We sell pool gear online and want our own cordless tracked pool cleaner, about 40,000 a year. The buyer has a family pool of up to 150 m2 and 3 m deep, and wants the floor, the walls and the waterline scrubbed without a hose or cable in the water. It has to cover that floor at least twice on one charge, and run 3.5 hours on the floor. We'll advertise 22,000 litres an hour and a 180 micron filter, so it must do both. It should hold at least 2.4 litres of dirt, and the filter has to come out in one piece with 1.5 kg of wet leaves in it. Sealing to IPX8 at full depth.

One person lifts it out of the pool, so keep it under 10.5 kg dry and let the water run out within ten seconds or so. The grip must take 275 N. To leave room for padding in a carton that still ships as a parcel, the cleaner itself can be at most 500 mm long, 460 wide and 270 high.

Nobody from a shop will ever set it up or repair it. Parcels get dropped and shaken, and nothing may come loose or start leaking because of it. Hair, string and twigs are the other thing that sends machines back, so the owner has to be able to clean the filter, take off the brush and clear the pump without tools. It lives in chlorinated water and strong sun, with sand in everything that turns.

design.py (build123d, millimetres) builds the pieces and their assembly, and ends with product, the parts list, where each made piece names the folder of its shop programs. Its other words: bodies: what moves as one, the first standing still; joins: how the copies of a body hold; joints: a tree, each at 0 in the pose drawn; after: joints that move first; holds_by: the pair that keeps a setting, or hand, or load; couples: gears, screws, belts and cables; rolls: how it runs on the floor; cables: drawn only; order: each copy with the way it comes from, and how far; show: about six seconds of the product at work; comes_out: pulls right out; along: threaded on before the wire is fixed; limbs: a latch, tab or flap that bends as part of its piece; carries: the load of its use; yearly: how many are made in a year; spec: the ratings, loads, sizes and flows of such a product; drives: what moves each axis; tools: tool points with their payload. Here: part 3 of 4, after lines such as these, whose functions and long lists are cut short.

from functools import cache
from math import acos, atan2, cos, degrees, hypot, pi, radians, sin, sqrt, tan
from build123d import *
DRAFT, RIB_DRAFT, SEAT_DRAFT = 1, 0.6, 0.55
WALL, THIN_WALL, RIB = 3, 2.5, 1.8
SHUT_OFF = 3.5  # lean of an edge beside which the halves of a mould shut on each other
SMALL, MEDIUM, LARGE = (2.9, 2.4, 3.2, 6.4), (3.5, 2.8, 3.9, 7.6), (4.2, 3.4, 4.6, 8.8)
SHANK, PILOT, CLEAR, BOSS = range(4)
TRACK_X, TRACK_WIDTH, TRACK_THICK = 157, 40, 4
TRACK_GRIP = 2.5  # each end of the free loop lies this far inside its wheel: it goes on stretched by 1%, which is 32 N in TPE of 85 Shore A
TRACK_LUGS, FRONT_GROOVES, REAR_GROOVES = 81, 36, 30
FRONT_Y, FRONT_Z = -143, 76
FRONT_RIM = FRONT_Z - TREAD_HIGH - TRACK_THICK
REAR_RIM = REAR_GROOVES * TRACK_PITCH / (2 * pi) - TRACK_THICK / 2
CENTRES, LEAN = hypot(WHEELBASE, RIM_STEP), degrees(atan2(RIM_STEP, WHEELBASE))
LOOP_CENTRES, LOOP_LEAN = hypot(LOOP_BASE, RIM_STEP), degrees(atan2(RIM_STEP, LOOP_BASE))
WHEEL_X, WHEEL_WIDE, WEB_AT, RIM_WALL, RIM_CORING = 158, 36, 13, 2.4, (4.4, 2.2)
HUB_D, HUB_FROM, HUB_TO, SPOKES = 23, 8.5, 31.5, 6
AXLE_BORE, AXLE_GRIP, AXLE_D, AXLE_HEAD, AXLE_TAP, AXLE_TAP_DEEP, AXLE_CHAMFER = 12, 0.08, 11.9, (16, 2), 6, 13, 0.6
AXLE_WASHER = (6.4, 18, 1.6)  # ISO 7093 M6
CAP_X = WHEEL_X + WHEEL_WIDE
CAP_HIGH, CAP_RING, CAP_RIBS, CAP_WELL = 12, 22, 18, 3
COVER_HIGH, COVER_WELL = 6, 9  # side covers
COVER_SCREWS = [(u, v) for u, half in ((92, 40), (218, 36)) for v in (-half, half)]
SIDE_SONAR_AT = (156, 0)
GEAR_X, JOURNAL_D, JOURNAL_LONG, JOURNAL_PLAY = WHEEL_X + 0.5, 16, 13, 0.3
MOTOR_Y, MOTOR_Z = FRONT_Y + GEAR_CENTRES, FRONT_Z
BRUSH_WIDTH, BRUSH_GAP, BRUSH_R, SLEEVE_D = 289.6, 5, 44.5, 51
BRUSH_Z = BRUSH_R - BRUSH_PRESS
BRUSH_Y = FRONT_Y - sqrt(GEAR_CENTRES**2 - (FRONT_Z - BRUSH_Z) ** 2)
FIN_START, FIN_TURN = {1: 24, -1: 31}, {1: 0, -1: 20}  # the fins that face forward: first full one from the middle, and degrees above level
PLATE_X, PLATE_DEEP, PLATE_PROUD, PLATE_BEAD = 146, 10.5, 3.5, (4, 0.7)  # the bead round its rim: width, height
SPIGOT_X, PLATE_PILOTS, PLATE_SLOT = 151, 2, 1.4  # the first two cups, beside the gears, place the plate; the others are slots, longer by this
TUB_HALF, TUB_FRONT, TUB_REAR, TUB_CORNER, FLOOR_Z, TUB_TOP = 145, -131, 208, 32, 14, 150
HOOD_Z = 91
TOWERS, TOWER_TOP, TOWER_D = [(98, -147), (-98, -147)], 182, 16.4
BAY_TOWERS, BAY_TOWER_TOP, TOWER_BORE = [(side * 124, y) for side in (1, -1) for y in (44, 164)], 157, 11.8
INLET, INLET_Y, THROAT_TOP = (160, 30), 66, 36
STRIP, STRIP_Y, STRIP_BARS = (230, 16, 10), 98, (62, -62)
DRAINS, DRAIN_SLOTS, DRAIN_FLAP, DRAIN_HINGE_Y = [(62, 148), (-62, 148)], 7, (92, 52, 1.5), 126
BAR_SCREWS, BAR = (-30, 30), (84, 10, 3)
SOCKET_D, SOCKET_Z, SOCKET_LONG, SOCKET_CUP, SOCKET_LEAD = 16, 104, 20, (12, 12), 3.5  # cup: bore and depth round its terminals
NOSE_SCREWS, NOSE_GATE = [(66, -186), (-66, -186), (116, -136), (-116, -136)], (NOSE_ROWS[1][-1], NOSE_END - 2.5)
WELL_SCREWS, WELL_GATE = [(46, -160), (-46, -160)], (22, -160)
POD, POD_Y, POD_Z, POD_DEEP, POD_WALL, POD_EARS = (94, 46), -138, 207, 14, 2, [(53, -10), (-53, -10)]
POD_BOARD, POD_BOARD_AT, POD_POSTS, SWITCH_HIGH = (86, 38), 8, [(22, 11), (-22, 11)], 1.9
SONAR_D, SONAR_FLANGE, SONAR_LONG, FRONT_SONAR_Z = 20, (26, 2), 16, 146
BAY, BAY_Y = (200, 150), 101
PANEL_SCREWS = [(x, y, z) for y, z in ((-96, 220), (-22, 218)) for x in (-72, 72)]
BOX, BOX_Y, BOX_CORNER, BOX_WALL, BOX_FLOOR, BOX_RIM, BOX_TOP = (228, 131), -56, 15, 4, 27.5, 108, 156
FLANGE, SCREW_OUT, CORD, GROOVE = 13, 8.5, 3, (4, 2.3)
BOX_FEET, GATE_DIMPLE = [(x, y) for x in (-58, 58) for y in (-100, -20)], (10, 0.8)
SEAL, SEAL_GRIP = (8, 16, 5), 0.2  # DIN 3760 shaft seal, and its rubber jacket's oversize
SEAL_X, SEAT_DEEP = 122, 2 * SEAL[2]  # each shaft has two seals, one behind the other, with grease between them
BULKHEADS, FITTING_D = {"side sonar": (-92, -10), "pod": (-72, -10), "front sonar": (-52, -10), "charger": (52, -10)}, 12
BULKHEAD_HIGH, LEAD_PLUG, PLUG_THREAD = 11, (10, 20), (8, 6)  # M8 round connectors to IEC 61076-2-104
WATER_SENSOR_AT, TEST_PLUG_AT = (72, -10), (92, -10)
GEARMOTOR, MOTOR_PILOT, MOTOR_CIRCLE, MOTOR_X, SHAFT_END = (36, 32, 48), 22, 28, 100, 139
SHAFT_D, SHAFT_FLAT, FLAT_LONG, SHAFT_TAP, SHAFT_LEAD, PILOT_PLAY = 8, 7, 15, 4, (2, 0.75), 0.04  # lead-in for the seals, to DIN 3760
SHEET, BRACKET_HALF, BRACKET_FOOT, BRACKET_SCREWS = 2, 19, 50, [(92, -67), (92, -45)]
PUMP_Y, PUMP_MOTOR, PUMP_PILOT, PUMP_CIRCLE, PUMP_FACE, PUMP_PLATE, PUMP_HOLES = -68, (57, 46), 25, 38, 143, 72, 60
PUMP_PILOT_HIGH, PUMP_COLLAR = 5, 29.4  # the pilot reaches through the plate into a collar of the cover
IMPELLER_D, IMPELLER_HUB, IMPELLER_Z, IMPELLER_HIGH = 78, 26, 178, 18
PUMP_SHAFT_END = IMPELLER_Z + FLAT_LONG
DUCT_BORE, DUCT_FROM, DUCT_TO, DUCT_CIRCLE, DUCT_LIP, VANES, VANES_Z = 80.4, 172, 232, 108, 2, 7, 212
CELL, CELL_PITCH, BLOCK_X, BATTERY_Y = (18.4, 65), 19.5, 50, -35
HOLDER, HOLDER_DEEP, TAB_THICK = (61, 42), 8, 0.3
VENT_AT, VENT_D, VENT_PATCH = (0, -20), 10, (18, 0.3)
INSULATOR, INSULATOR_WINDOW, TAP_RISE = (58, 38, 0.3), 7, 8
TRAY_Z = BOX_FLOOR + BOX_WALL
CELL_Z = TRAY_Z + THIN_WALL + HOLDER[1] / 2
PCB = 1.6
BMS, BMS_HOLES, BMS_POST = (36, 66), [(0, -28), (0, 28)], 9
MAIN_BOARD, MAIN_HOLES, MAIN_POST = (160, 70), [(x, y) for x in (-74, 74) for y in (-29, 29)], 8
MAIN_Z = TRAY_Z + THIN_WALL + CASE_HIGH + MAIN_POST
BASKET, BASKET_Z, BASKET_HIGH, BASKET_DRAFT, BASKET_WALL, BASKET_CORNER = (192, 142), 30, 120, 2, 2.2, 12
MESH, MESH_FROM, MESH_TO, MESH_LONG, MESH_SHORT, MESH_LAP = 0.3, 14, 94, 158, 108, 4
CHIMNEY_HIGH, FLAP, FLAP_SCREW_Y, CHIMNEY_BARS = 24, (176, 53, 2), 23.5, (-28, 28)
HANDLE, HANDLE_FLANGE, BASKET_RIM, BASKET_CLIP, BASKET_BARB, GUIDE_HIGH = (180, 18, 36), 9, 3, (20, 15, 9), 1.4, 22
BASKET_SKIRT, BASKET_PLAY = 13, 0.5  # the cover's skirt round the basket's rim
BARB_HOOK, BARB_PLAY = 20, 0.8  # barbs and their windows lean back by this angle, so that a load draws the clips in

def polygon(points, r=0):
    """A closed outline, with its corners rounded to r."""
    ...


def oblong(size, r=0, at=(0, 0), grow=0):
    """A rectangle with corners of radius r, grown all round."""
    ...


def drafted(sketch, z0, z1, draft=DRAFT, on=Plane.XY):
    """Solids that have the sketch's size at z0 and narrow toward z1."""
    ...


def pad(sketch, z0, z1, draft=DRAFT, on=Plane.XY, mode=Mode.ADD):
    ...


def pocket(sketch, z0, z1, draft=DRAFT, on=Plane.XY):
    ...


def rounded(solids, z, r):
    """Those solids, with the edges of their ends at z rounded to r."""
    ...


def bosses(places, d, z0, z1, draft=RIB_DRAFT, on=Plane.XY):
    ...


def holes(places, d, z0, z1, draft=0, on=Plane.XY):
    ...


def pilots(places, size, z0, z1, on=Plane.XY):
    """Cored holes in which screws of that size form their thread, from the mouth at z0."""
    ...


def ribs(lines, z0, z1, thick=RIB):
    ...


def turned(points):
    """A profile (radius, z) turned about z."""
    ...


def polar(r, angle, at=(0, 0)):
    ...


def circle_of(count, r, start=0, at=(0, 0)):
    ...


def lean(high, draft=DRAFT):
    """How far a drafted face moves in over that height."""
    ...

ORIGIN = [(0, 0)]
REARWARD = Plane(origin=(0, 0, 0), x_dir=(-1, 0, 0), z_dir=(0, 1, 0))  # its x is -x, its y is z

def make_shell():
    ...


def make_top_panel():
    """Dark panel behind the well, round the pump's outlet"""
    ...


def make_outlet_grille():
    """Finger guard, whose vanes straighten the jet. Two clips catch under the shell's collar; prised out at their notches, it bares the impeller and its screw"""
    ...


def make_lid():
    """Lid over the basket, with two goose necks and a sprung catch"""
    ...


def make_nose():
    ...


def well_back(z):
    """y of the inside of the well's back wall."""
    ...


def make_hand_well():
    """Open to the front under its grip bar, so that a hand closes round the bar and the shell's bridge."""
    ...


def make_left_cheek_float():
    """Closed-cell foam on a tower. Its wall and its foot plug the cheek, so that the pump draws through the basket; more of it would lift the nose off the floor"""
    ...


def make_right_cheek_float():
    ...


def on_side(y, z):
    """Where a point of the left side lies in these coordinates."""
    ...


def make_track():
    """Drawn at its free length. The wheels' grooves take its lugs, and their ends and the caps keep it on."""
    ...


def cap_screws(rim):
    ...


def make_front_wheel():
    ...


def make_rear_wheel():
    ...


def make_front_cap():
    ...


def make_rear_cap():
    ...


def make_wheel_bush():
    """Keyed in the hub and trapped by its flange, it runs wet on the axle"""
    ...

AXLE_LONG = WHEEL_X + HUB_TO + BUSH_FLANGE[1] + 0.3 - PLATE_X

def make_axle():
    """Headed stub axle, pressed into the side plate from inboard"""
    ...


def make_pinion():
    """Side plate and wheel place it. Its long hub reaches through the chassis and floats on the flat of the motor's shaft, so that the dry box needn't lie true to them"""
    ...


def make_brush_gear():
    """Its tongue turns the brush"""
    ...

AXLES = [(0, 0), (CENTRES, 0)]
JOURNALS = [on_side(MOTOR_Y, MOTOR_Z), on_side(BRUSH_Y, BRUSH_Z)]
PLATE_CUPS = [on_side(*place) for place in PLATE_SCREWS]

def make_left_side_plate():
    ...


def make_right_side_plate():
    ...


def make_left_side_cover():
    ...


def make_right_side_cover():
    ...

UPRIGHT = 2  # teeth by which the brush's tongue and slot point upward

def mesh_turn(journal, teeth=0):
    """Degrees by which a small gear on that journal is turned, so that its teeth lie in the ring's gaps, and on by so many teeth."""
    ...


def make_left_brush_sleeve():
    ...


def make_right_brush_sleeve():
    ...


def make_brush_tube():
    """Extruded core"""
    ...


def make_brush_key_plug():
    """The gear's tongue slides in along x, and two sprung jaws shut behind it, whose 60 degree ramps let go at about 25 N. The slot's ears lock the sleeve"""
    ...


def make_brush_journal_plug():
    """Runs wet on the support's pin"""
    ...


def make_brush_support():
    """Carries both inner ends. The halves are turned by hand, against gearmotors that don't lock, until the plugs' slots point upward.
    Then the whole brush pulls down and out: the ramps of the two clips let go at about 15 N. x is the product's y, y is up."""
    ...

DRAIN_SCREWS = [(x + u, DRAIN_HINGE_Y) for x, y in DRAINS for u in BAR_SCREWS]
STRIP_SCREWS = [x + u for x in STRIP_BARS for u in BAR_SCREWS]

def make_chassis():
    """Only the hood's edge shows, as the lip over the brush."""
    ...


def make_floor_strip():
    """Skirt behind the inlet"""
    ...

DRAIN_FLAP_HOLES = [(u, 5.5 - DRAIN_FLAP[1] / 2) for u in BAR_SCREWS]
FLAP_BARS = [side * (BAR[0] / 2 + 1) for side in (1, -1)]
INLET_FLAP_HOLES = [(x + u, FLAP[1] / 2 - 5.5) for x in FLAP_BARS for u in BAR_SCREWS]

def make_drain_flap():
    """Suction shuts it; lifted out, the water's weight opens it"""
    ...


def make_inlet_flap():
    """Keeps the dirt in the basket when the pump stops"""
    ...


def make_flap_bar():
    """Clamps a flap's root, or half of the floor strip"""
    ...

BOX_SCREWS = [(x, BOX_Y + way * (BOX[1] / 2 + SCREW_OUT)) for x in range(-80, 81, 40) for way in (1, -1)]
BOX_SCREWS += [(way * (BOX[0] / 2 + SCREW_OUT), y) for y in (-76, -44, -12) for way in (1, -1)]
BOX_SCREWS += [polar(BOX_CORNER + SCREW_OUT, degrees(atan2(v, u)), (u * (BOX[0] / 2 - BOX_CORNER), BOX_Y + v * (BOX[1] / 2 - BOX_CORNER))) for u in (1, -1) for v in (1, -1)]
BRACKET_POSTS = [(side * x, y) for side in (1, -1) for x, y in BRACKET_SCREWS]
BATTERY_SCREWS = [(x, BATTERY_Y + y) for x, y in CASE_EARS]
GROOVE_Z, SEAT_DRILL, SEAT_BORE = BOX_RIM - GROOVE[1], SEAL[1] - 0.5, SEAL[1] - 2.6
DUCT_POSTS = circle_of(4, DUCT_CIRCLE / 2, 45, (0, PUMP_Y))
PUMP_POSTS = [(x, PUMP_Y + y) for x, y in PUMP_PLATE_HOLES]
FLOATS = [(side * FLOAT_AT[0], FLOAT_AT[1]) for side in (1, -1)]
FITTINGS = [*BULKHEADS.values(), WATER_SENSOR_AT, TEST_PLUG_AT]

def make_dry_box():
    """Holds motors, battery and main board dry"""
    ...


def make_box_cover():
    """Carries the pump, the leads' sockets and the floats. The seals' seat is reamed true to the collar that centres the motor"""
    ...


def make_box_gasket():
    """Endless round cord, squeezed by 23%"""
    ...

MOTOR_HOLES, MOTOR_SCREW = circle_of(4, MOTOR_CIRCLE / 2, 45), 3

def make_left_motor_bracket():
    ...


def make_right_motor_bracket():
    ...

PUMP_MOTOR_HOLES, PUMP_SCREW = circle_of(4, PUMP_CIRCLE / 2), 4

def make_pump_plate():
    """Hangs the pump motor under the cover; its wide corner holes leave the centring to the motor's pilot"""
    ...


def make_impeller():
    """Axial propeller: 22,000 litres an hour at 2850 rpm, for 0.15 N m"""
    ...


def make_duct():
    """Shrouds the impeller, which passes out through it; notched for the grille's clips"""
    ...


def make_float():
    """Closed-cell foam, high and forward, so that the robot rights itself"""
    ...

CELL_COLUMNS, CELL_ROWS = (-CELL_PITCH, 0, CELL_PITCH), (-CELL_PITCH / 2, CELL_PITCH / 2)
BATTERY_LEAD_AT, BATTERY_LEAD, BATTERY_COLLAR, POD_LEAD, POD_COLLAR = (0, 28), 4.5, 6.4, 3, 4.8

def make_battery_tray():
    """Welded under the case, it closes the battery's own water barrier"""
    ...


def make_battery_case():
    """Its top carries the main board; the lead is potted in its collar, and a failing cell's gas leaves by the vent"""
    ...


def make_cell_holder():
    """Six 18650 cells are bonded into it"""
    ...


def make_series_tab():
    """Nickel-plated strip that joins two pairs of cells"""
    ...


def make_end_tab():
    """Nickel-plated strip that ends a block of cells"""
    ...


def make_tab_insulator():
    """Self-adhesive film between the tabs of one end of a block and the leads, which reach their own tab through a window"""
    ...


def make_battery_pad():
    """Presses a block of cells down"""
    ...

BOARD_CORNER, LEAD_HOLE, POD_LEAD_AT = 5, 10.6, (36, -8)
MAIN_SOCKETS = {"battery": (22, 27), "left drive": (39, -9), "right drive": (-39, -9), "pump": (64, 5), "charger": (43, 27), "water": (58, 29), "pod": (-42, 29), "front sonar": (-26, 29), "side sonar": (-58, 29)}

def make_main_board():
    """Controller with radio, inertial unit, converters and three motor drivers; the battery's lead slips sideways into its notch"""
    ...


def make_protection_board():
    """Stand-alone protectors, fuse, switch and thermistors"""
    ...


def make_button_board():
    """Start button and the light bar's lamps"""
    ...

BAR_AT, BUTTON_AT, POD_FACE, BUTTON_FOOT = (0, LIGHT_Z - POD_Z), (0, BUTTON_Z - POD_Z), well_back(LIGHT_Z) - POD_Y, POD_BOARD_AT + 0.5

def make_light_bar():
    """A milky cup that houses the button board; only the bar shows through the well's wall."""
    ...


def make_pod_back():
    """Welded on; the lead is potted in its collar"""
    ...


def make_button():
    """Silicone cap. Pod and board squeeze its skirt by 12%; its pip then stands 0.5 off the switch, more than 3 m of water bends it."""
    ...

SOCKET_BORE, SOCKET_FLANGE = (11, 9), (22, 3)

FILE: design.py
@cache
def make_socket_plug():
    """Keeps the charging socket dry"""
    with BuildPart() as plug:
        with BuildSketch():
            Circle(SOCKET_FLANGE[0] / 2 - 1)
            with Locations((0, -10)):
                SlotOverall(16, 9, rotation=90)
        extrude(amount=2)
        bosses(ORIGIN, SOCKET_BORE[0] + 0.7, 0, -4, 0)
        holes(ORIGIN, SOCKET_BORE[0] - 4, -4, 0, 2)
    return plug.part


# ---------------------------------------------------------------- filter basket

CHIMNEY_AT = (0, INLET_Y - BAY_Y)
FLAP_AT = (0, CHIMNEY_AT[1] + FLAP_SCREW_Y - INLET_FLAP_HOLES[0][1])
FLAP_POSTS = [(u, FLAP_AT[1] + v) for u, v in INLET_FLAP_HOLES]
MESH_MID, MESH_HIGH = (MESH_FROM + MESH_TO) / 2, MESH_TO - MESH_FROM
BASKET_SIDES = [(0, BASKET[0] / 2, MESH_SHORT), (90, BASKET[1] / 2, MESH_LONG), (180, BASKET[0] / 2, MESH_SHORT), (270, BASKET[1] / 2, MESH_LONG)]
CLIP_FACE = BASKET[0] / 2 - BASKET_WALL - 0.75
COVER_MESH = (BASKET[0] - 11.5, BASKET[1] - 16)


def panes(size, columns, rows, bar=5):
    """Windows between bars, within that size."""
    with BuildSketch(mode=Mode.PRIVATE) as windows:
        with GridLocations((size[0] + bar) / columns, (size[1] + bar) / rows, columns, rows):
            RectangleRounded((size[0] + bar) / columns - bar, (size[1] + bar) / rows - bar, 3)
    return windows.sketch


@cache
def make_basket():
    """Frame for the mesh, with a chimney that drops over the inlet's throat; two bars across its mouth bear the flap"""
    with BuildPart() as basket:
        pad(oblong(BASKET, BASKET_CORNER), BASKET_HIGH, 0, BASKET_DRAFT)
        pocket(oblong(BASKET, BASKET_CORNER, grow=-BASKET_WALL), BASKET_HIGH, BASKET_WALL, BASKET_DRAFT)
        pad(oblong(INLET, 6, CHIMNEY_AT, WALL + 0.5 + BASKET_WALL), BASKET_WALL, CHIMNEY_HIGH)
        bosses(FLAP_POSTS, MEDIUM[BOSS], BASKET_WALL, CHIMNEY_HIGH)
        pocket(oblong(INLET, 6, CHIMNEY_AT, WALL + 0.5), 0, CHIMNEY_HIGH)
        ribs([tuple((x, CHIMNEY_AT[1] + way * (INLET[1] / 2 + WALL + 1)) for way in (1, -1)) for x in CHIMNEY_BARS], CHIMNEY_HIGH, CHIMNEY_HIGH - 7, BASKET_WALL)
        pilots(FLAP_POSTS, MEDIUM, CHIMNEY_HIGH, BASKET_WALL)
        for angle, half, wide in BASKET_SIDES:
            wall = Plane.YZ.rotated((0, 0, angle))
            pocket(Pos(0, MESH_MID) * panes((wide - 2 * MESH_LAP, MESH_HIGH - 2 * MESH_LAP), round(wide / 38), 2), half - 6.5, half + 1, 0, wall)
            if wide == MESH_SHORT:  # for the cover's clips
                middle, flare = BASKET_HIGH - BASKET_CLIP[1] - BASKET_CLIP[2] / 2 + BARB_PLAY, lean(BASKET_WALL + lean(BASKET_CLIP[1], BASKET_DRAFT), BARB_HOOK)
                pocket(oblong((BASKET_CLIP[0] + 1, BASKET_CLIP[2]), at=(0, middle), grow=flare), half, half - 4, BARB_HOOK, wall)
    return basket.part


def handle(drop=0, inset=0):
    """The handle's bow as a solid, that far under its upper face and that far inside its flanks."""
    long, wide, high = HANDLE
    foot, knee = long / 2 - 1.6 * drop, long / 4 - 0.35 * drop
    return drafted(polygon([(-foot, 0), (-knee, high - drop), (knee, high - drop), (foot, 0)]), -wide, wide, 0, REARWARD)[0] & drafted(oblong((2 * long, wide - 2 * inset)), 0, high, SHUT_OFF)[0]


def barb_slab():
    """As wide as the cover's clips and the windows over their barbs, and as far out as those; it narrows toward the barbs."""
    wide, deep, tail = BASKET_CLIP
    return drafted(oblong((2 * (CLIP_FACE + BASKET_BARB + 0.1), wide), grow=lean(deep + THIN_WALL, SHUT_OFF)), THIN_WALL, -deep - tail - 1, SHUT_OFF)[0]


@cache
def make_basket_cover():
    """Clips into the basket. Its skirt keeps the rim shut when the mesh clogs, and its bow runs from clip to clip, so that lifting doesn't bend them open"""
    face, (wide, deep, tail) = CLIP_FACE, BASKET_CLIP
    with BuildPart() as cover:
        pad(oblong(BASKET, BASKET_CORNER, grow=BASKET_RIM), -BASKET_SKIRT, THIN_WALL)
        add(rounded(drafted(oblong(BASKET, BASKET_CORNER, grow=BASKET_PLAY + lean(BASKET_SKIRT)), -BASKET_SKIRT, 0), 0, BASKET_PLAY), mode=Mode.SUBTRACT)
        for way in (1, -1):
            pocket(Pos(0, way * (COVER_MESH[1] / 4 + 5)) * panes((COVER_MESH[0] - 3 * MESH_LAP, COVER_MESH[1] / 2 - 18), 4, 1), 0, THIN_WALL, 0)
            pad(oblong((BASKET[0] - 30, RIB), at=(0, way * (BASKET[1] / 2 - BASKET_WALL - 1.3))), 0, -5)
            add(drafted(oblong((10, 2 * wide), at=(way * (face + 4.7), 0)), THIN_WALL, 0)[0] & barb_slab(), mode=Mode.SUBTRACT)
            clip = [(face - 2.2, 0), (face - 0.25, 0), (face, -deep), (face + BASKET_BARB, lean(BASKET_BARB, BARB_HOOK) - deep), (face + BASKET_BARB, -deep - 0.8), (face - 0.3, -deep - tail), (face - 1.7, -deep - tail)]
            add(drafted(polygon([(way * u, v) for u, v in clip]), -wide, wide, 0, REARWARD)[0] & barb_slab())
        add(handle())
        add([handle(THIN_WALL, 2), handle(HANDLE_FLANGE)], mode=Mode.SUBTRACT)
    return cover.part


def mesh_panel(size):
    """Woven cloth of 180 micron mesh that the water passes through, drawn as a plain sheet"""
    with BuildPart() as cloth:
        with BuildSketch():
            RectangleRounded(*size, 3)
        extrude(amount=MESH)
    return cloth.part


@cache
def make_long_mesh():
    return mesh_panel((MESH_LONG, MESH_HIGH))


@cache
def make_short_mesh():
    return mesh_panel((MESH_SHORT, MESH_HIGH))


@cache
def make_cover_mesh():
    return mesh_panel(COVER_MESH)


# ---------------------------------------------------------------- bought parts


def hexagon(flats):
    return polygon(circle_of(6, flats / sqrt(3)))


def motor_shaft(long, tapped=0):
    """Stainless, with a flat. Its tapered end and the flat's sloping run-out let a seal slide on unharmed."""
    r, flat, (lead_in, taper) = SHAFT_D / 2, SHAFT_FLAT - SHAFT_D / 2, SHAFT_LEAD
    with BuildPart() as shaft:
        add(turned([(0, -12), (r, -12), (r, long - lead_in), (r - taper, long), (0, long)]))
        pocket(polygon([(-r, long - FLAT_LONG - lead_in), (-flat, long - FLAT_LONG), (-flat, long), (-r, long)]), -r, r, 0, REARWARD)
        if tapped:
            holes(ORIGIN, SHAFT_TAP, long, long - tapped)
    return shaft.part


@cache
def make_gearmotor():
    (d, head, motor), pilot = GEARMOTOR, (MOTOR_PILOT - PILOT_PLAY) / 2
    with BuildPart() as case:
        add(turned([(0, SHEET), (pilot, SHEET), (pilot, 0), (d / 2, 0), (d / 2, -head), (d / 2 - 1, -head), (d / 2 - 1, -head - 2), (d / 2, -head - 2), (d / 2, 8 - head - motor), (d / 2 - 1, 8 - head - motor), (d / 2 - 1, -head - motor), (0, -head - motor)]))
        holes(ORIGIN, SHAFT_D + 0.1, SHEET, -12.1)
        holes(MOTOR_HOLES, MOTOR_SCREW, 0, -6)
    return case.part


@cache
def make_gearmotor_shaft():
    return motor_shaft(SHAFT_END - MOTOR_X)


@cache
def make_pump_motor():
    (d, long), pilot = PUMP_MOTOR, (PUMP_PILOT - PILOT_PLAY) / 2
    with BuildPart() as case:
        add(turned([(0, PUMP_PILOT_HIGH), (pilot, PUMP_PILOT_HIGH), (pilot, 0), (d / 2, 0), (d / 2, -8), (d / 2 - 0.8, -8), (d / 2 - 0.8, 10 - long), (d / 2, 10 - long), (d / 2, 2 - long), (d / 2 - 2, -long), (0, -long)]))
        holes(ORIGIN, SHAFT_D + 0.1, PUMP_PILOT_HIGH, -12.1)
        holes(PUMP_MOTOR_HOLES, PUMP_SCREW, 0, -8)
    return case.part


@cache
def make_pump_shaft():
    return motor_shaft(PUMP_SHAFT_END - PUMP_FACE, 12)


def ring(bore, d, high):
    with BuildPart() as part:
        with BuildSketch():
            Circle(d / 2)
            Circle(bore / 2, mode=Mode.SUBTRACT)
        extrude(amount=high)
    return part.part


@cache
def make_shaft_seal():
    bore, d, wide = SEAL[0], SEAL[1] + SEAL_GRIP, SEAL[2]
    with BuildPart() as seal:
        add(turned([(bore / 2 + 2, 0), (d / 2, 0), (d / 2, wide), (d / 2 - 1.4, wide), (d / 2 - 1.4, 1.4), (bore / 2 + 1.4, 1.4), (bore / 2 + 1.4, wide - 0.6), (bore / 2 + 0.6, wide - 0.6), (bore / 2, wide - 1.2), (bore / 2, wide - 1.8), (bore / 2 + 0.5, 2.2), (bore / 2, 1.2), (bore / 2, 0.6)]))
    return seal.part


@cache
def make_axle_washer():
    return ring(*AXLE_WASHER)


def potting(collar, lead, deep):
    """Resin, poured round a lead in its collar: it seals the hole and takes the pull."""
    with BuildPart() as resin:
        bosses(ORIGIN, collar - 0.05, 0, -deep)
        holes(ORIGIN, lead, 0, -deep)
    return resin.part


@cache
def make_battery_potting():
    return potting(BATTERY_COLLAR, BATTERY_LEAD, MAIN_POST + THIN_WALL)


@cache
def make_pod_potting():
    return potting(POD_COLLAR, POD_LEAD, POD_WALL + 4)


SOCKET_PINS, SOCKET_PIN, SOCKET_TAIL = [(-2.2, 0), (2.2, 0)], 1.6, 4


@cache
def make_socket_potting():
    """Fills the cup at the socket's back, over the terminals and the end of the lead's jacket."""
    bore, deep = SOCKET_CUP
    with BuildPart() as resin:
        bosses(ORIGIN, bore - 0.05, 0, -deep, 0)
        holes(ORIGIN, SOCKET_LEAD, 0, SOCKET_TAIL + 1 - deep)
        holes(SOCKET_PINS, SOCKET_PIN + 0.05, -deep, SOCKET_TAIL - deep)
    return resin.part


@cache
def make_vent_patch():
    with BuildPart() as patch:
        bosses(ORIGIN, VENT_PATCH[0], 0, VENT_PATCH[1], 0)
    return patch.part


@cache
def make_cell():
    d, long = CELL
    with BuildPart() as cell:
        add(turned([(0, 0), (d / 2 - 0.4, 0), (d / 2, 0.5), (d / 2, long - 1.7), (d / 2 - 0.4, long - 1.2), (3.3, long - 1.2), (3.3, long), (0, long)]))
    return cell.part


@cache
def make_bulkhead_socket():
    with BuildPart() as socket:
        pad(hexagon(15), 0, 4, 0)
        bosses(ORIGIN, FITTING_D, 0, -8, 0)
        bosses(ORIGIN, LEAD_PLUG[0] + 1, 4, BULKHEAD_HIGH, 0)
        holes(ORIGIN, PLUG_THREAD[0], BULKHEAD_HIGH, BULKHEAD_HIGH - PLUG_THREAD[1] - 2)
    return socket.part


@cache
def make_lead_plug():
    """Moulded onto its lead, with a knurled ring that screws into the socket."""
    r, high, (d, long) = LEAD_PLUG[0] / 2, LEAD_PLUG[1], PLUG_THREAD
    with BuildPart() as plug:
        add(turned([(0, -long), (d / 2, -long), (d / 2, 0), (r, 0), (r, 7), (r - 1, 7), (r - 1, 8), (r - 0.5, 8), (r - 0.5, 14), (r - 2, high), (0, high)]))
    return plug.part


def lock_nut(d, flats, high):
    with BuildPart() as nut:
        pad(hexagon(flats), 0, high, 0)
        holes(ORIGIN, d, 0, high)
    return nut.part


@cache
def make_gland_nut():
    return lock_nut(FITTING_D, 15, 3)


@cache
def make_socket_nut():
    return lock_nut(SOCKET_D, 19, 4)


@cache
def make_water_sensor():
    with BuildPart() as sensor:
        pad(hexagon(15), 0, 6, 0)
        bosses(ORIGIN, FITTING_D, 0, -8, 0)
        bosses([(-3.5, 0), (3.5, 0)], 2.5, 6, 14, 0)
    return sensor.part


@cache
def make_test_valve():
    with BuildPart() as valve:
        pad(hexagon(15), 0, 4, 0)
        bosses(ORIGIN, FITTING_D, 0, -8, 0)
        bosses(ORIGIN, 10, 4, 14, 3)
    return valve.part


@cache
def make_charging_socket():
    with BuildPart() as socket:
        bosses(ORIGIN, SOCKET_FLANGE[0], 0, SOCKET_FLANGE[1], 0)
        bosses(ORIGIN, SOCKET_D, 0, -SOCKET_LONG, 0)
        holes(ORIGIN, SOCKET_BORE[0], SOCKET_FLANGE[1], SOCKET_FLANGE[1] - SOCKET_BORE[1])
        holes(ORIGIN, SOCKET_CUP[0], -SOCKET_LONG, SOCKET_CUP[1] - SOCKET_LONG)
        bosses(SOCKET_PINS, SOCKET_PIN, SOCKET_CUP[1] - SOCKET_LONG - SOCKET_TAIL, -1.5, 0)
        pad(oblong((2, 2), at=(0, SOCKET_BORE[0] / 2)), SOCKET_FLANGE[1] - SOCKET_BORE[1], -1.5, 0)
    return socket.part


@cache
def make_sonar():
    with BuildPart() as sonar:
        bosses(ORIGIN, SONAR_D, 4, 4 - SONAR_LONG, 0)
        chamfer(sonar.edges().sort_by(Axis.Z)[-1], 0.5)
        bosses(ORIGIN, SONAR_FLANGE[0], 0, -SONAR_FLANGE[1], 0)
    return sonar.part


@cache
def pan_screw(d, long, head, high, point):
    with BuildPart() as screw:
        add(turned([(0, -long), (d / 2 - point / 2, -long), (d / 2, point - long), (d / 2, 0), (head / 2, 0), (head / 2, 0.55 * high), (0.33 * head, high), (0, high)]))
        for angle in (0, 90):
            pocket(Rot(0, 0, angle) * oblong((d, 0.22 * d)), high, 0.4 * high, 0)
    return screw.part


def tapping_screw(size, long):
    d = size[SHANK]
    return pan_screw(d, long, 1.9 * d, 0.83 * d, 0.8 * d)


def machine_screw(d, long):
    """ISO 7045"""
    return pan_screw(d, long, *{3: (5.6, 2.4), 4: (8, 3.1), 6: (12, 4.6)}[d], 0.12 * d)


# ---------------------------------------------------------------- places

SIDES = (1, -1)
UP, DOWN, AHEAD, ASTERN = (0, 0, 1), (0, 0, -1), (0, -1, 0), (0, 1, 0)


def facing(point, way=UP):
    """A place whose z points that way."""
    return Plane(origin=point, x_dir=(0, way[0], 0) if way[0] else (-1 if way == ASTERN else 1, 0, 0), z_dir=way).location


def on_track(side, x, at=(0, 0), turn=0):
    """A place on one side, x from the middle, given as on the left side."""
    frame = Plane(origin=(side * x, FRONT_Y, FRONT_Z), x_dir=(0, *polar(1, -LEAN)), z_dir=(side, 0, 0))
    return frame.location * Location((at[0], side * at[1], 0), (0, 0, side * turn))


def on_wheel(side, x, axle):
    """On that axle, turned so that the wheel's grooves take the track's lugs."""
    return on_track(side, x, axle, 180 / REAR_GROOVES if axle == AXLES[1] else 0)


def in_mesh(side, x, journal, teeth=0):
    return on_track(side, x, journal, mesh_turn(journal, teeth))


def on_brush(side, x):
    return Plane(origin=(side * x, BRUSH_Y, BRUSH_Z), x_dir=(0, *polar(1, 180 - FIN_TURN[side])), z_dir=(side, 0, 0)).location


def on_basket(angle, half):
    """Against the inside of one of the basket's walls."""
    inside = half - BASKET_WALL - lean(BASKET_HIGH - MESH_MID, BASKET_DRAFT)
    return BASKET_AT * Rot(0, 0, angle) * Pos(inside, 0, MESH_MID) * Rot(0, BASKET_DRAFT, 0) * facing((0, 0, 0), (-1, 0, 0))


FLIP = Rot(180, 0, 0)
WHEELS = [(side, axle, rim) for axle, rim in zip(AXLES, (FRONT_RIM, REAR_RIM)) for side in SIDES]
BASKET_AT, POD_AT = Pos(0, BAY_Y, BASKET_Z), facing((0, POD_Y, POD_Z), ASTERN)
FLAP_Z, BMS_Z = BASKET_Z + CHIMNEY_HIGH, TRAY_Z + THIN_WALL + BMS_POST
SOCKET_AT = Pos(0, TUB_REAR - lean(TUB_TOP - SOCKET_Z), SOCKET_Z) * Rot(-DRAFT, 0, 0) * facing((0, 0, 0), ASTERN)
FRONT_SONAR_Y, SIDE_SONAR_X = well_back(FRONT_SONAR_Z) + 4, CAP_X + COVER_HIGH - THIN_WALL
CELL_X = [block + u for block in (-BLOCK_X, BLOCK_X) for u in CELL_COLUMNS]  # in series from minus to plus
CELL_END = {-1: BATTERY_Y - CELL[1] / 2, 1: BATTERY_Y + CELL[1] / 2}
SERIES_TABS = [((CELL_X[k] + CELL_X[k + 1]) / 2, end) for k, end in ((0, 1), (1, -1), (3, -1), (4, 1))]
END_TABS = [(CELL_X[k], end) for k, end in ((0, -1), (2, 1), (3, 1), (5, -1))]
HOLDERS = [(block, BATTERY_Y + v - HOLDER_DEEP / 2) for block in (-BLOCK_X, BLOCK_X) for v in (-25, 25)]

if __name__ == "__main__":
    assembly = Compound(children=[
        Location() * make_chassis(),  # Chassis-1
        Location() * make_shell(),  # Shell-1
        Location() * make_top_panel(),  # Top panel-1
        Location() * make_outlet_grille(),  # Outlet grille-1
        Location() * make_lid(),  # Lid-1
        Location() * make_nose(),  # Nose-1
        Location() * make_hand_well(),  # Hand well-1
        Location() * make_left_cheek_float(),  # Left cheek float-1
        Location() * make_right_cheek_float(),  # Right cheek float-1
        *[facing((x, y, BAY_TOWER_TOP - WALL), DOWN) * tapping_screw(LARGE, 16) for x, y in BAY_TOWERS],  # Shell screw
        *[facing((x, y, TOWER_TOP - WALL), DOWN) * tapping_screw(LARGE, 16) for x, y in TOWERS],  # Shell screw
        *[facing((x, y, HOOD_Z), DOWN) * tapping_screw(LARGE, 16) for x, y in WELL_SCREWS],  # Well screw
        *[facing((x, y, HOOD_Z), DOWN) * tapping_screw(MEDIUM, 13) for x, y in NOSE_SCREWS],  # Nose screw
        *[facing((x, y, z - THIN_WALL), DOWN) * tapping_screw(MEDIUM, 13) for x, y, z in PANEL_SCREWS],  # Panel screw
        POD_AT * make_light_bar(),  # Light bar-1
        POD_AT * Pos(*BUTTON_AT) * make_button(),  # Button-1
        POD_AT * Pos(0, 0, POD_BOARD_AT + PCB) * FLIP * make_button_board(),  # Button board-1
        *[POD_AT * Pos(x, y, POD_BOARD_AT + PCB) * tapping_screw(SMALL, 9.5) for x, y in POD_POSTS],  # Button board screw
        POD_AT * Pos(0, 0, POD_DEEP) * make_pod_back(),  # Pod back-1
        POD_AT * Pos(*POD_LEAD_AT, POD_DEEP + POD_WALL + 4) * make_pod_potting(),  # Pod potting-1
        *[POD_AT * Pos(x, y, POD_DEEP) * tapping_screw(SMALL, 9.5) for x, y in POD_EARS],  # Pod screw
        facing((0, FRONT_SONAR_Y, FRONT_SONAR_Z), AHEAD) * make_sonar(),  # Sonar-1
        on_track(-1, SIDE_SONAR_X, SIDE_SONAR_AT) * make_sonar(),  # Sonar-2
        SOCKET_AT * make_charging_socket(),  # Charging socket-1
        SOCKET_AT * Pos(0, 0, -SOCKET_LONG) * FLIP * make_socket_potting(),  # Socket potting-1
        SOCKET_AT * Pos(0, 0, -WALL) * FLIP * make_socket_nut(),  # Socket nut-1
        SOCKET_AT * Pos(0, 0, SOCKET_FLANGE[1]) * make_socket_plug(),  # Socket plug-1
        Pos(0, STRIP_Y, FLOOR_Z) * make_floor_strip(),  # Floor strip-1
        *[facing((x, STRIP_Y, FLOOR_Z - 2 - BAR[2]), DOWN) * tapping_screw(MEDIUM, 13) for x in STRIP_SCREWS],  # Strip screw
        *[Pos(x, DRAIN_HINGE_Y - DRAIN_FLAP_HOLES[0][1], FLOOR_Z - DRAIN_FLAP[2]) * make_drain_flap() for x, y in DRAINS],  # Drain flap
        *[facing((x, DRAIN_HINGE_Y, FLOOR_Z - DRAIN_FLAP[2]), DOWN) * make_flap_bar() for x, y in DRAINS],  # Flap bar
        *[facing((x, y, FLOOR_Z - DRAIN_FLAP[2] - BAR[2]), DOWN) * tapping_screw(MEDIUM, 13) for x, y in DRAIN_SCREWS],  # Flap screw
        on_track(1, PLATE_X) * make_left_side_plate(),  # Left side plate-1
        on_track(-1, PLATE_X) * make_right_side_plate(),  # Right side plate-1
        *[on_track(side, SPIGOT_X + THIN_WALL, cup) * tapping_screw(LARGE, 13) for side in SIDES for cup in PLATE_CUPS],  # Plate screw
        *[on_track(side, PLATE_X, axle) * make_axle() for side, axle, rim in WHEELS],  # Axle
        *[on_track(side, WHEEL_X) * make_front_wheel() for side in SIDES],  # Front wheel
        *[on_wheel(side, WHEEL_X, AXLES[1]) * make_rear_wheel() for side in SIDES],  # Rear wheel
        *[on_wheel(side, WHEEL_X + HUB_FROM, axle) * make_wheel_bush() for side, axle, rim in WHEELS],  # Wheel bush
        *[on_wheel(side, WHEEL_X + HUB_TO, axle) * FLIP * make_wheel_bush() for side, axle, rim in WHEELS],  # Wheel bush
        *[on_track(side, PLATE_X + AXLE_LONG, axle) * make_axle_washer() for side, axle, rim in WHEELS],  # Axle washer
        *[on_track(side, PLATE_X + AXLE_LONG + AXLE_WASHER[2], axle) * machine_screw(AXLE_TAP, 12) for side, axle, rim in WHEELS],  # Axle screw
        *[on_track(side, TRACK_X, on_side(FRONT_Y + TRACK_GRIP, FRONT_Z), LEAN - LOOP_LEAN) * make_track() for side in SIDES],  # Track
        *[on_track(side, CAP_X) * make_front_cap() for side in SIDES],  # Front cap
        *[on_wheel(side, CAP_X, AXLES[1]) * make_rear_cap() for side in SIDES],  # Rear cap
        *[on_wheel(side, CAP_X - CAP_WELL + 2, axle) * Pos(*place) * tapping_screw(MEDIUM, 13) for side, axle, rim in WHEELS for place in cap_screws(rim)],  # Cap screw
        on_track(1, CAP_X) * make_left_side_cover(),  # Left side cover-1
        on_track(-1, CAP_X) * make_right_side_cover(),  # Right side cover-1
        *[on_track(side, CAP_X - COVER_WELL + 2, place) * tapping_screw(MEDIUM, 13) for side in SIDES for place in COVER_SCREWS],  # Cover screw
        *[in_mesh(side, GEAR_X, JOURNALS[0]) * make_pinion() for side in SIDES],  # Pinion
        *[in_mesh(side, GEAR_X, JOURNALS[1], UPRIGHT) * make_brush_gear() for side in SIDES],  # Brush gear
        on_brush(1, BRUSH_GAP / 2) * make_left_brush_sleeve(),  # Left brush sleeve-1
        on_brush(-1, BRUSH_GAP / 2) * make_right_brush_sleeve(),  # Right brush sleeve-1
        *[on_brush(side, BRUSH_GAP / 2 + THIN_WALL) * make_brush_tube() for side in SIDES],  # Brush tube
        *[on_brush(side, BRUSH_GAP / 2) * make_brush_journal_plug() for side in SIDES],  # Brush journal plug
        *[in_mesh(side, BRUSH_WIDTH / 2, JOURNALS[1], UPRIGHT) * FLIP * make_brush_key_plug() for side in SIDES],  # Brush key plug
        facing((0, BRUSH_Y, BRUSH_Z), (1, 0, 0)) * make_brush_support(),  # Brush support-1
        Location() * make_dry_box(),  # Dry box-1
        *[facing((x, y, FLOOR_Z), DOWN) * tapping_screw(LARGE, 13) for x, y in BOX_FEET],  # Foot screw
        Pos(0, 0, GROOVE_Z + CORD / 2) * make_box_gasket(),  # Box gasket-1
        Location() * make_box_cover(),  # Box cover-1
        *[Pos(x, y, BOX_RIM + WALL) * tapping_screw(MEDIUM, 13) for x, y in BOX_SCREWS],  # Box screw
        *[facing((side * MOTOR_X, MOTOR_Y, MOTOR_Z), (side, 0, 0)) * make_gearmotor() for side in SIDES],  # Gearmotor
        *[in_mesh(side, MOTOR_X, JOURNALS[0]) * make_gearmotor_shaft() for side in SIDES],  # Gearmotor shaft
        facing((MOTOR_X, MOTOR_Y, MOTOR_Z), (1, 0, 0)) * make_left_motor_bracket(),  # Left motor bracket-1
        facing((-MOTOR_X, MOTOR_Y, MOTOR_Z), (-1, 0, 0)) * make_right_motor_bracket(),  # Right motor bracket-1
        *[facing((side * (MOTOR_X + SHEET), MOTOR_Y + u, MOTOR_Z + v), (side, 0, 0)) * machine_screw(MOTOR_SCREW, 6) for side in SIDES for u, v in MOTOR_HOLES],  # Gearmotor screw
        *[Pos(x, y, BRACKET_FOOT + SHEET) * tapping_screw(MEDIUM, 13) for x, y in BRACKET_POSTS],  # Bracket screw
        *[in_mesh(side, SEAL_X - SEAT_DEEP + z, JOURNALS[0]) * make_shaft_seal() for side in SIDES for z in (0, SEAL[2])],  # Shaft seal
        *[Pos(0, PUMP_Y, BOX_TOP + z) * make_shaft_seal() for z in (0, SEAL[2])],  # Shaft seal
        Pos(0, PUMP_Y, PUMP_FACE) * make_pump_motor(),  # Pump motor-1
        Pos(0, PUMP_Y, PUMP_FACE) * make_pump_shaft(),  # Pump shaft-1
        Pos(0, PUMP_Y, PUMP_FACE) * make_pump_plate(),  # Pump plate-1
        *[Pos(x, PUMP_Y + y, PUMP_FACE + SHEET) * machine_screw(PUMP_SCREW, 8) for x, y in PUMP_MOTOR_HOLES],  # Pump motor screw
        *[facing((x, y, PUMP_FACE), DOWN) * tapping_screw(SMALL, 9.5) for x, y in PUMP_POSTS],  # Pump plate screw
        Pos(0, PUMP_Y, IMPELLER_Z) * make_impeller(),  # Impeller-1
        Pos(0, PUMP_Y, IMPELLER_Z + IMPELLER_HIGH) * machine_screw(SHAFT_TAP, 12),  # Shaft screw-1
        Pos(0, PUMP_Y, DUCT_FROM) * make_duct(),  # Duct-1
        *[Pos(x, y, DUCT_FROM + WALL) * tapping_screw(MEDIUM, 13) for x, y in DUCT_POSTS],  # Duct screw
        *[Pos(x, y, BOX_TOP) * make_float() for x, y in FLOATS],  # Float
        *[Pos(x, y, BOX_TOP) * make_bulkhead_socket() for x, y in BULKHEADS.values()],  # Bulkhead socket
        *[Pos(x, y, BOX_TOP + BULKHEAD_HIGH) * make_lead_plug() for x, y in BULKHEADS.values()],  # Lead plug
        Pos(*WATER_SENSOR_AT, BOX_TOP) * make_water_sensor(),  # Water sensor-1
        Pos(*TEST_PLUG_AT, BOX_TOP) * make_test_valve(),  # Test valve-1

        *[facing((x, y, BOX_TOP - BOX_WALL), DOWN) * make_gland_nut() for x, y in FITTINGS],  # Gland nut
        Pos(0, BATTERY_Y, TRAY_Z) * make_battery_tray(),  # Battery tray-1
        Pos(0, BATTERY_Y, TRAY_Z + THIN_WALL) * make_battery_case(),  # Battery case-1
        Pos(0, BATTERY_Y, MAIN_Z) * Pos(*BATTERY_LEAD_AT) * make_battery_potting(),  # Battery potting-1
        Pos(0, BATTERY_Y, MAIN_Z - MAIN_POST) * Pos(*VENT_AT) * make_vent_patch(),  # Vent patch-1
        *[Pos(x, y, TRAY_Z + THIN_WALL) * tapping_screw(MEDIUM, 9.5) for x, y in BATTERY_SCREWS],  # Battery screw
        *[facing((x, CELL_END[1 if k % 2 else -1], CELL_Z + v), AHEAD if k % 2 else ASTERN) * make_cell() for k, x in enumerate(CELL_X) for v in CELL_ROWS],  # Cell
        *[facing((x, y, CELL_Z), ASTERN) * make_cell_holder() for x, y in HOLDERS],  # Cell holder
        *[facing((x, CELL_END[end], CELL_Z), (0, end, 0)) * make_series_tab() for x, end in SERIES_TABS],  # Series tab
        *[facing((x, CELL_END[end], CELL_Z), (0, end, 0)) * make_end_tab() for x, end in END_TABS],  # End tab
        *[facing((-BLOCK_X, CELL_END[end] + end * TAB_THICK, CELL_Z), (0, end, 0)) * make_tab_insulator() for end in SIDES],  # Tab insulator
        *[facing((BLOCK_X, CELL_END[end] + end * (TAB_THICK + INSULATOR[2]), CELL_Z), (0, -end, 0)) * make_tab_insulator() for end in SIDES],  # Tab insulator
        *[Pos(x, BATTERY_Y, CELL_Z + HOLDER[1] / 2) * make_battery_pad() for x in (-BLOCK_X, BLOCK_X)],  # Battery pad
        Pos(0, BATTERY_Y, BMS_Z) * make_protection_board(),  # Protection board-1
        *[Pos(x, BATTERY_Y + y, BMS_Z + PCB) * tapping_screw(SMALL, 9.5) for x, y in BMS_HOLES],  # Board screw
        Pos(0, BATTERY_Y, MAIN_Z) * make_main_board(),  # Main board-1
        *[Pos(x, BATTERY_Y + y, MAIN_Z + PCB) * tapping_screw(SMALL, 9.5) for x, y in MAIN_HOLES],  # Board screw
        BASKET_AT * make_basket(),  # Basket-1
        *[on_basket(angle, half) * make_long_mesh() for angle, half, wide in BASKET_SIDES[1::2]],  # Long mesh
        *[on_basket(angle, half) * make_short_mesh() for angle, half, wide in BASKET_SIDES[::2]],  # Short mesh
        BASKET_AT * Pos(*FLAP_AT, CHIMNEY_HIGH) * make_inlet_flap(),  # Inlet flap-1
        *[BASKET_AT * Pos(x, FLAP_POSTS[0][1], CHIMNEY_HIGH + FLAP[2]) * make_flap_bar() for x in FLAP_BARS],  # Flap bar
        *[BASKET_AT * Pos(x, y, CHIMNEY_HIGH + FLAP[2] + BAR[2]) * tapping_screw(MEDIUM, 13) for x, y in FLAP_POSTS],  # Flap screw
        *[facing((x, STRIP_Y, FLOOR_Z - 2), DOWN) * make_flap_bar() for x in STRIP_BARS],  # Flap bar
        BASKET_AT * Pos(0, 0, BASKET_HIGH) * make_basket_cover(),  # Basket cover-1
        BASKET_AT * Pos(0, 0, BASKET_HIGH - MESH) * make_cover_mesh(),  # Cover mesh-1
    ])


# ---------------------------------------------------------------- the product


def copies(name, *numbers):
    return [f"{name}-{k}" for k in numbers]


def run_of(name, first, last):
    return copies(name, *range(first, last + 1))


def made(name, material, finish, **more):
    return {name: {"folder": name.lower().replace(" ", "_"), "material": material, "finish": finish, **more}}


def stainless(standard, *names):
    return {name: {"bought": standard, "finish": "stainless steel", "material": "stainless steel 316"} for name in names}


def thread(d, pitch, z0, z1, at=(0, 0), male=False):
    return {"male": male, "d": d, "pitch": pitch, "from": [*at, z0], "to": [*at, z1]}


def put(what, way=None, travel=40, **more):
    return {"put": [what] if isinstance(what, str) else what, **({"from": list(way), "travel": travel} if way else {}), **more}


def group(name, *steps):
    return {"group": name, "steps": list(steps)}


def lead(d, *points, finish="black rubber"):
    return {"d": d, "finish": finish, "through": [["frame", list(point), list(way)] for point, way in points]}


BLACK, GLOSS, DARK, WHITE, BLUE, NATURAL = "#1b1c1e plastic", "#0c0d0f plastic", "#2b2e33 plastic", "#f2f3f4 plastic", "#2c6a99 plastic", "#ece8da plastic"
GEARMOTOR_NAME = "brushless gear motor 36 mm, 18 V 10 W, 27:1, 0.5 N m at 100 rpm, Hall sensors, 8 mm stainless shaft"
PUMP_NAME = "brushless motor 57 mm, 18 V 50 W, 0.17 N m at 2850 rpm and 3.4 A, two ball bearings, Hall sensors, 8 mm stainless shaft"
M12 = [thread(FITTING_D, 1.5, 0, -8, male=True)]
LEFT, RIGHT = (1, 0, 0), (-1, 0, 0)
OUTWARD = {1: LEFT, 2: RIGHT}  # copy 1 of a pair is the left one


def socket(name):
    x, y = MAIN_SOCKETS[name]
    return (x, BATTERY_Y + y, MAIN_Z + PCB), DOWN


def lead_plug(name):
    return (*BULKHEADS[name], BOX_TOP + BULKHEAD_HIGH + LEAD_PLUG[1]), DOWN


def service_loop(d, at, name):
    """From a fitting in the cover to its socket on the main board, with slack to lift the cover by 80."""
    (x, y), u = at, MAIN_SOCKETS[name][0]
    return lead(d, ((x, y, BOX_TOP - 8), DOWN), ((x, y - 15, BOX_TOP - 22), AHEAD), ((x + 0.2 * (u - x), y - 42, BOX_TOP - 22), AHEAD), ((x + 0.4 * (u - x), y - 56, BOX_TOP - 35), DOWN),
                ((x + 0.6 * (u - x), y - 42, MAIN_Z + 20), ASTERN), ((u, y - 14, MAIN_Z + 20), ASTERN), socket(name))


def cell_lead(d, x, end, pad, finish, rise=0):
    """From a tab, over the insulator on the ends of the cells, to the protection board."""
    inward, y, z = (-x / abs(x), 0, 0), CELL_END[end] + end * (TAB_THICK + INSULATOR[2] + 0.85), CELL_Z + rise
    return lead(d, ((x, y, z), inward), ((19 * x / abs(x), y, z), inward), ((pad[0], BATTERY_Y + pad[1], BMS_Z + PCB), DOWN), finish=finish)


def wheel_set(k):
    wheel, cap = (f"Front {part}-{k}" if k < 3 else f"Rear {part}-{k - 2}" for part in ("wheel", "cap"))
    return [wheel, cap, *copies("Wheel bush", k, k + 4), *run_of("Cap screw", 3 * k - 2, 3 * k)]


def brush_set(k, name):
    return [f"{name.title()} brush sleeve-1", *(f"Brush {part}-{k}" for part in ("tube", "journal plug", "key plug", "gear"))]


PAIRS = [(1, 1, "left"), (2, -1, "right")]
BASKET_SET = ["Basket-1", "Basket cover-1", "Cover mesh-1", "Inlet flap-1", *copies("Long mesh", 1, 2), *copies("Short mesh", 1, 2), *copies("Flap bar", 3, 4), *run_of("Flap screw", 5, 8)]
# Machine screws go in with a removable thread locker
LOCKED = [*zip(run_of("Axle screw", 1, 4), run_of("Axle", 1, 4)), ("Shaft screw-1", "Pump shaft-1")]
LOCKED += [(f"Gearmotor screw-{k + 1}", f"Gearmotor-{k // 4 + 1}") for k in range(8)] + [(screw, "Pump motor-1") for screw in run_of("Pump motor screw", 1, 4)]
SOCKET_BACK = SOCKET_AT.position.Y - SOCKET_LONG
FLAP_ROOT, DRAIN_ROOT = INLET_FLAP_HOLES[0][1] - BAR[1] / 2 - 2, DRAIN_FLAP_HOLES[0][1] + BAR[1] / 2 + 2

product = {
    "name": "Cordless tracked pool cleaner",
    "yearly": 40000,
    "pieces": {
        **made("Chassis", "ABS", BLACK), **made("Shell", "ASA", WHITE), **made("Top panel", "ASA", DARK), **made("Outlet grille", "ASA", DARK), **made("Lid", "ASA", DARK),
        **made("Nose", "ASA", BLACK), **made("Hand well", "ASA", GLOSS),
        **made("Light bar", "PC", "#aebbd4 plastic"), **made("Pod back", "PC", "#aebbd4 plastic"), **made("Button", "silicone", "#39494d rubber"),
        **made("Socket plug", "silicone", "black rubber"), **made("Floor strip", "TPE", "black rubber"),
        **made("Drain flap", "silicone", "grey rubber"), **made("Inlet flap", "silicone", "grey rubber"), **made("Flap bar", "PP", BLACK),
        **made("Left side plate", "PBT-GF30", "#333437 plastic"), **made("Right side plate", "PBT-GF30", "#333437 plastic"),
        **made("Left side cover", "ASA", BLACK), **made("Right side cover", "ASA", BLACK), **made("Front cap", "ASA", DARK), **made("Rear cap", "ASA", DARK),
        **made("Axle", "stainless steel 316", "stainless steel", threads=[thread(AXLE_TAP, 1, AXLE_LONG, AXLE_LONG - AXLE_TAP_DEEP)]),
        **made("Front wheel", "PBT-GF30", DARK), **made("Rear wheel", "PBT-GF30", DARK), **made("Wheel bush", "acetal (POM)", NATURAL), **made("Track", "TPE", "black rubber"),
        **made("Pinion", "acetal (POM)", NATURAL), **made("Brush gear", "acetal (POM)", NATURAL),
        **made("Left brush sleeve", "TPE", BLUE), **made("Right brush sleeve", "TPE", BLUE),
        **made("Brush tube", "ABS", BLACK), **made("Brush journal plug", "ABS", BLACK), **made("Brush key plug", "ABS", BLACK), **made("Brush support", "acetal (POM)", BLACK),
        **made("Dry box", "PBT-GF30 V0", DARK), **made("Box cover", "PBT-GF30 V0", DARK), **made("Box gasket", "silicone", "#c8502a rubber"),
        **made("Left motor bracket", "galvanised steel DX51D", "zinc steel"), **made("Right motor bracket", "galvanised steel DX51D", "zinc steel"), **made("Pump plate", "galvanised steel DX51D", "zinc steel"),
        **made("Impeller", "PP-GF30", BLACK), **made("Duct", "PP-GF30", BLACK), **made("Float", "foam", "black foam"),
        **made("Left cheek float", "foam", "black foam"), **made("Right cheek float", "foam", "black foam"),
        **made("Battery tray", "ABS V0", BLACK), **made("Battery case", "ABS V0", BLACK), **made("Cell holder", "ABS V0", BLACK), **made("Battery pad", "foam", "black foam"),
        **made("Tab insulator", "PET", NATURAL),
        **made("Series tab", "steel DC01", "steel"), **made("End tab", "steel DC01", "steel"),  # the strip comes nickel-plated
        **made("Main board", "FR4", "green"), **made("Protection board", "FR4", "green"), **made("Button board", "FR4", "green"),
        **made("Basket", "PP", WHITE), **made("Basket cover", "PP", WHITE),
        **made("Long mesh", "PP", "#b9bdc0 plastic"), **made("Short mesh", "PP", "#b9bdc0 plastic"), **made("Cover mesh", "PP", "#b9bdc0 plastic"),  # woven cloth
        "Gearmotor": {"bought": GEARMOTOR_NAME, "finish": "steel", "material": "steel", "grams": 410, "threads": [thread(MOTOR_SCREW, 0.5, 0, -6, place) for place in MOTOR_HOLES]},
        "Gearmotor shaft": {"bought": GEARMOTOR_NAME, "finish": "stainless steel", "material": "stainless steel 316", "grams": 19},
        "Pump motor": {"bought": PUMP_NAME, "finish": "aluminium", "material": "steel", "grams": 560, "threads": [thread(PUMP_SCREW, 0.7, 0, -8, place) for place in PUMP_MOTOR_HOLES]},
        "Pump shaft": {"bought": PUMP_NAME, "finish": "stainless steel", "material": "stainless steel 316", "grams": 23, "threads": [thread(SHAFT_TAP, 0.7, PUMP_SHAFT_END - PUMP_FACE, PUMP_SHAFT_END - PUMP_FACE - 12)]},
        "Shaft seal": {"bought": "double-lip pressure shaft seal DIN 3760 8x16x5, NBR, stainless spring, 3 bar at 3000 rpm", "finish": "black rubber", "material": "rubber NBR", "grams": 1.5},
        "Cell": {"bought": "lithium-ion cell 18650, 3.6 V 3 Ah, nickel-plated steel can, sleeved, with an insulating ring on its plus end", "finish": "#3f9a6a paint", "material": "steel", "grams": 47},
        **{name: {"bought": "two-part polyurethane potting resin", "finish": "black plastic", "material": "resin", "grams": 0.2} for name in ("Battery potting", "Pod potting")},
        "Socket potting": {"bought": "two-part polyurethane potting resin", "finish": "black plastic", "material": "resin", "grams": 1.4},
        "Vent patch": {"bought": "self-adhesive battery vent, ePTFE membrane on PET, IP68, bursts outward at 0.7 bar", "finish": "white plastic", "material": "PET", "grams": 0.1},
        "Bulkhead socket": {"bought": "keyed panel socket IP68 M8, four poles, 30 V 4 A, leads potted in an M12 body with O-ring", "finish": "black plastic", "material": "PA6", "grams": 7,
                            "threads": [*M12, thread(PLUG_THREAD[0], 1, BULKHEAD_HIGH, BULKHEAD_HIGH - PLUG_THREAD[1] - 2)]},
        "Lead plug": {"bought": "keyed moulded plug IP68 M8, four poles, 30 V 4 A", "finish": "black plastic", "material": "PA6", "grams": 4, "threads": [thread(PLUG_THREAD[0], 1, 0, -PLUG_THREAD[1], male=True)]},
        "Gland nut": {"bought": "lock nut for cable glands M12x1.5, nickel-plated brass, 15 across flats", "finish": "steel", "material": "brass", "grams": 2, "threads": [thread(FITTING_D, 1.5, 0, 3)]},
        "Water sensor": {"bought": "water sensor, two 316 electrodes potted in an M12 body with O-ring, 3.3 V", "finish": "stainless steel", "material": "stainless steel 316", "grams": 12, "threads": M12},
        "Test valve": {"bought": "leak-test and relief valve M12 with O-ring, opens outward at 0.5 bar", "finish": "brass", "material": "brass", "grams": 18, "threads": M12},
        "Charging socket": {"bought": "keyed two-pin panel socket IP68 M16, 30 V 5 A, with a potting cup", "finish": "black plastic", "material": "PA6", "grams": 9, "threads": [thread(SOCKET_D, 1, 0, -SOCKET_LONG, male=True)]},
        "Socket nut": {"bought": "panel nut M16x1", "finish": "black plastic", "material": "PA6", "grams": 1, "threads": [thread(SOCKET_D, 1, 0, 4)]},
        "Sonar": {"bought": "underwater ultrasonic range sensor, potted, 5 V 20 mA, UART", "finish": "black plastic", "material": "ABS", "grams": 16},
        "Axle washer": {"bought": "large washer ISO 7093 M6", "finish": "stainless steel", "material": "stainless steel 316", "grams": 2.8},
        **stainless("TAPPING 4.2x16", "Shell screw", "Well screw"), **stainless("TAPPING 4.2x13", "Plate screw", "Foot screw"),
        **stainless("TAPPING 3.5x13", "Nose screw", "Flap screw", "Cap screw", "Cover screw", "Box screw", "Bracket screw", "Duct screw", "Panel screw", "Strip screw"),
        **stainless("TAPPING 3.5x9.5", "Battery screw"), **stainless("TAPPING 2.9x9.5", "Pod screw", "Pump plate screw", "Board screw", "Button board screw"),
        **stainless("ISO7045 M6x12", "Axle screw"), **stainless("ISO7045 M4x12", "Shaft screw"), **stainless("ISO7045 M4x8", "Pump motor screw"), **stainless("ISO7045 M3x6", "Gearmotor screw"),
    },
    "bodies": {
        "frame": ["Chassis-1"],
        **{f"{name} wheel": wheel_set(k) for k, side, name in PAIRS},
        **{f"{name} idler": wheel_set(k + 2) for k, side, name in PAIRS},
        **{f"{name} pinion": [f"{part}-{k}" for part in ("Pinion", "Gearmotor shaft")] for k, side, name in PAIRS},
        **{f"{name} brush": brush_set(k, name) for k, side, name in PAIRS},
        "impeller": ["Impeller-1", "Pump shaft-1", "Shaft screw-1"],
        "lid": ["Lid-1"],
        "basket": BASKET_SET,
    },
    "joins": [
        *([f"Axle-{k}", f"{'Left' if k % 2 else 'Right'} side plate-1", "press"] for k in range(1, 5)),
        *([bush, wheel_set(k)[0], "press"] for k in range(1, 5) for bush in copies("Wheel bush", k, k + 4)),
        *([f"Brush {end} plug-{k}", f"Brush tube-{k}", "glue"] for k in (1, 2) for end in ("journal", "key")),
        *([f"{name.title()} brush sleeve-1", f"Brush tube-{k}", "press"] for k, side, name in PAIRS),
        ["Brush support-1", "Chassis-1", "snap"], *([f"Brush key plug-{k}", f"Brush gear-{k}", "snap"] for k in (1, 2)),
        *([screw, thread_in, "glue"] for screw, thread_in in LOCKED),
        *([seal, "Dry box-1", "press"] for seal in run_of("Shaft seal", 1, 4)), *([seal, "Box cover-1", "press"] for seal in copies("Shaft seal", 5, 6)),
        ["Outlet grille-1", "Shell-1", "snap"], *([foam, "Box cover-1", "press"] for foam in copies("Float", 1, 2)),
        *([f"{name.title()} cheek float-1", "Chassis-1", "press"] for k, side, name in PAIRS),
        ["Battery potting-1", "Battery case-1", "glue"], ["Pod potting-1", "Pod back-1", "glue"], ["Socket potting-1", "Charging socket-1", "glue"],
        ["Vent patch-1", "Battery case-1", "glue"], *([f"Tab insulator-{k}", f"Series tab-{tab}", "glue"] for k, tab in enumerate((1, 2, 4, 3), 1)),
        ["Socket plug-1", "Charging socket-1", "press"], ["Sonar-1", "Hand well-1", "glue"], ["Sonar-2", "Right side cover-1", "glue"],
        ["Pod back-1", "Light bar-1", "weld"], ["Battery case-1", "Battery tray-1", "weld"],
        *([f"Cell-{k + 1}", f"Cell holder-{2 * (k // 6) + end}", "glue"] for k in range(12) for end in (1, 2)),
        *([f"Series tab-{k + 1}", cell, "weld"] for k, first in enumerate((1, 3, 7, 9)) for cell in run_of("Cell", first, first + 3)),
        *([f"End tab-{k + 1}", cell, "weld"] for k, first in enumerate((1, 5, 7, 11)) for cell in run_of("Cell", first, first + 1)),
        *([holder, "Battery tray-1", "glue"] for holder in run_of("Cell holder", 1, 4)),
        *([f"Battery pad-{k}", f"Cell holder-{2 * k}", "glue"] for k in (1, 2)),
        *([cloth, "Basket-1", "weld"] for cloth in copies("Long mesh", 1, 2) + copies("Short mesh", 1, 2)),
        ["Cover mesh-1", "Basket cover-1", "weld"], ["Basket cover-1", "Basket-1", "snap"],
    ],
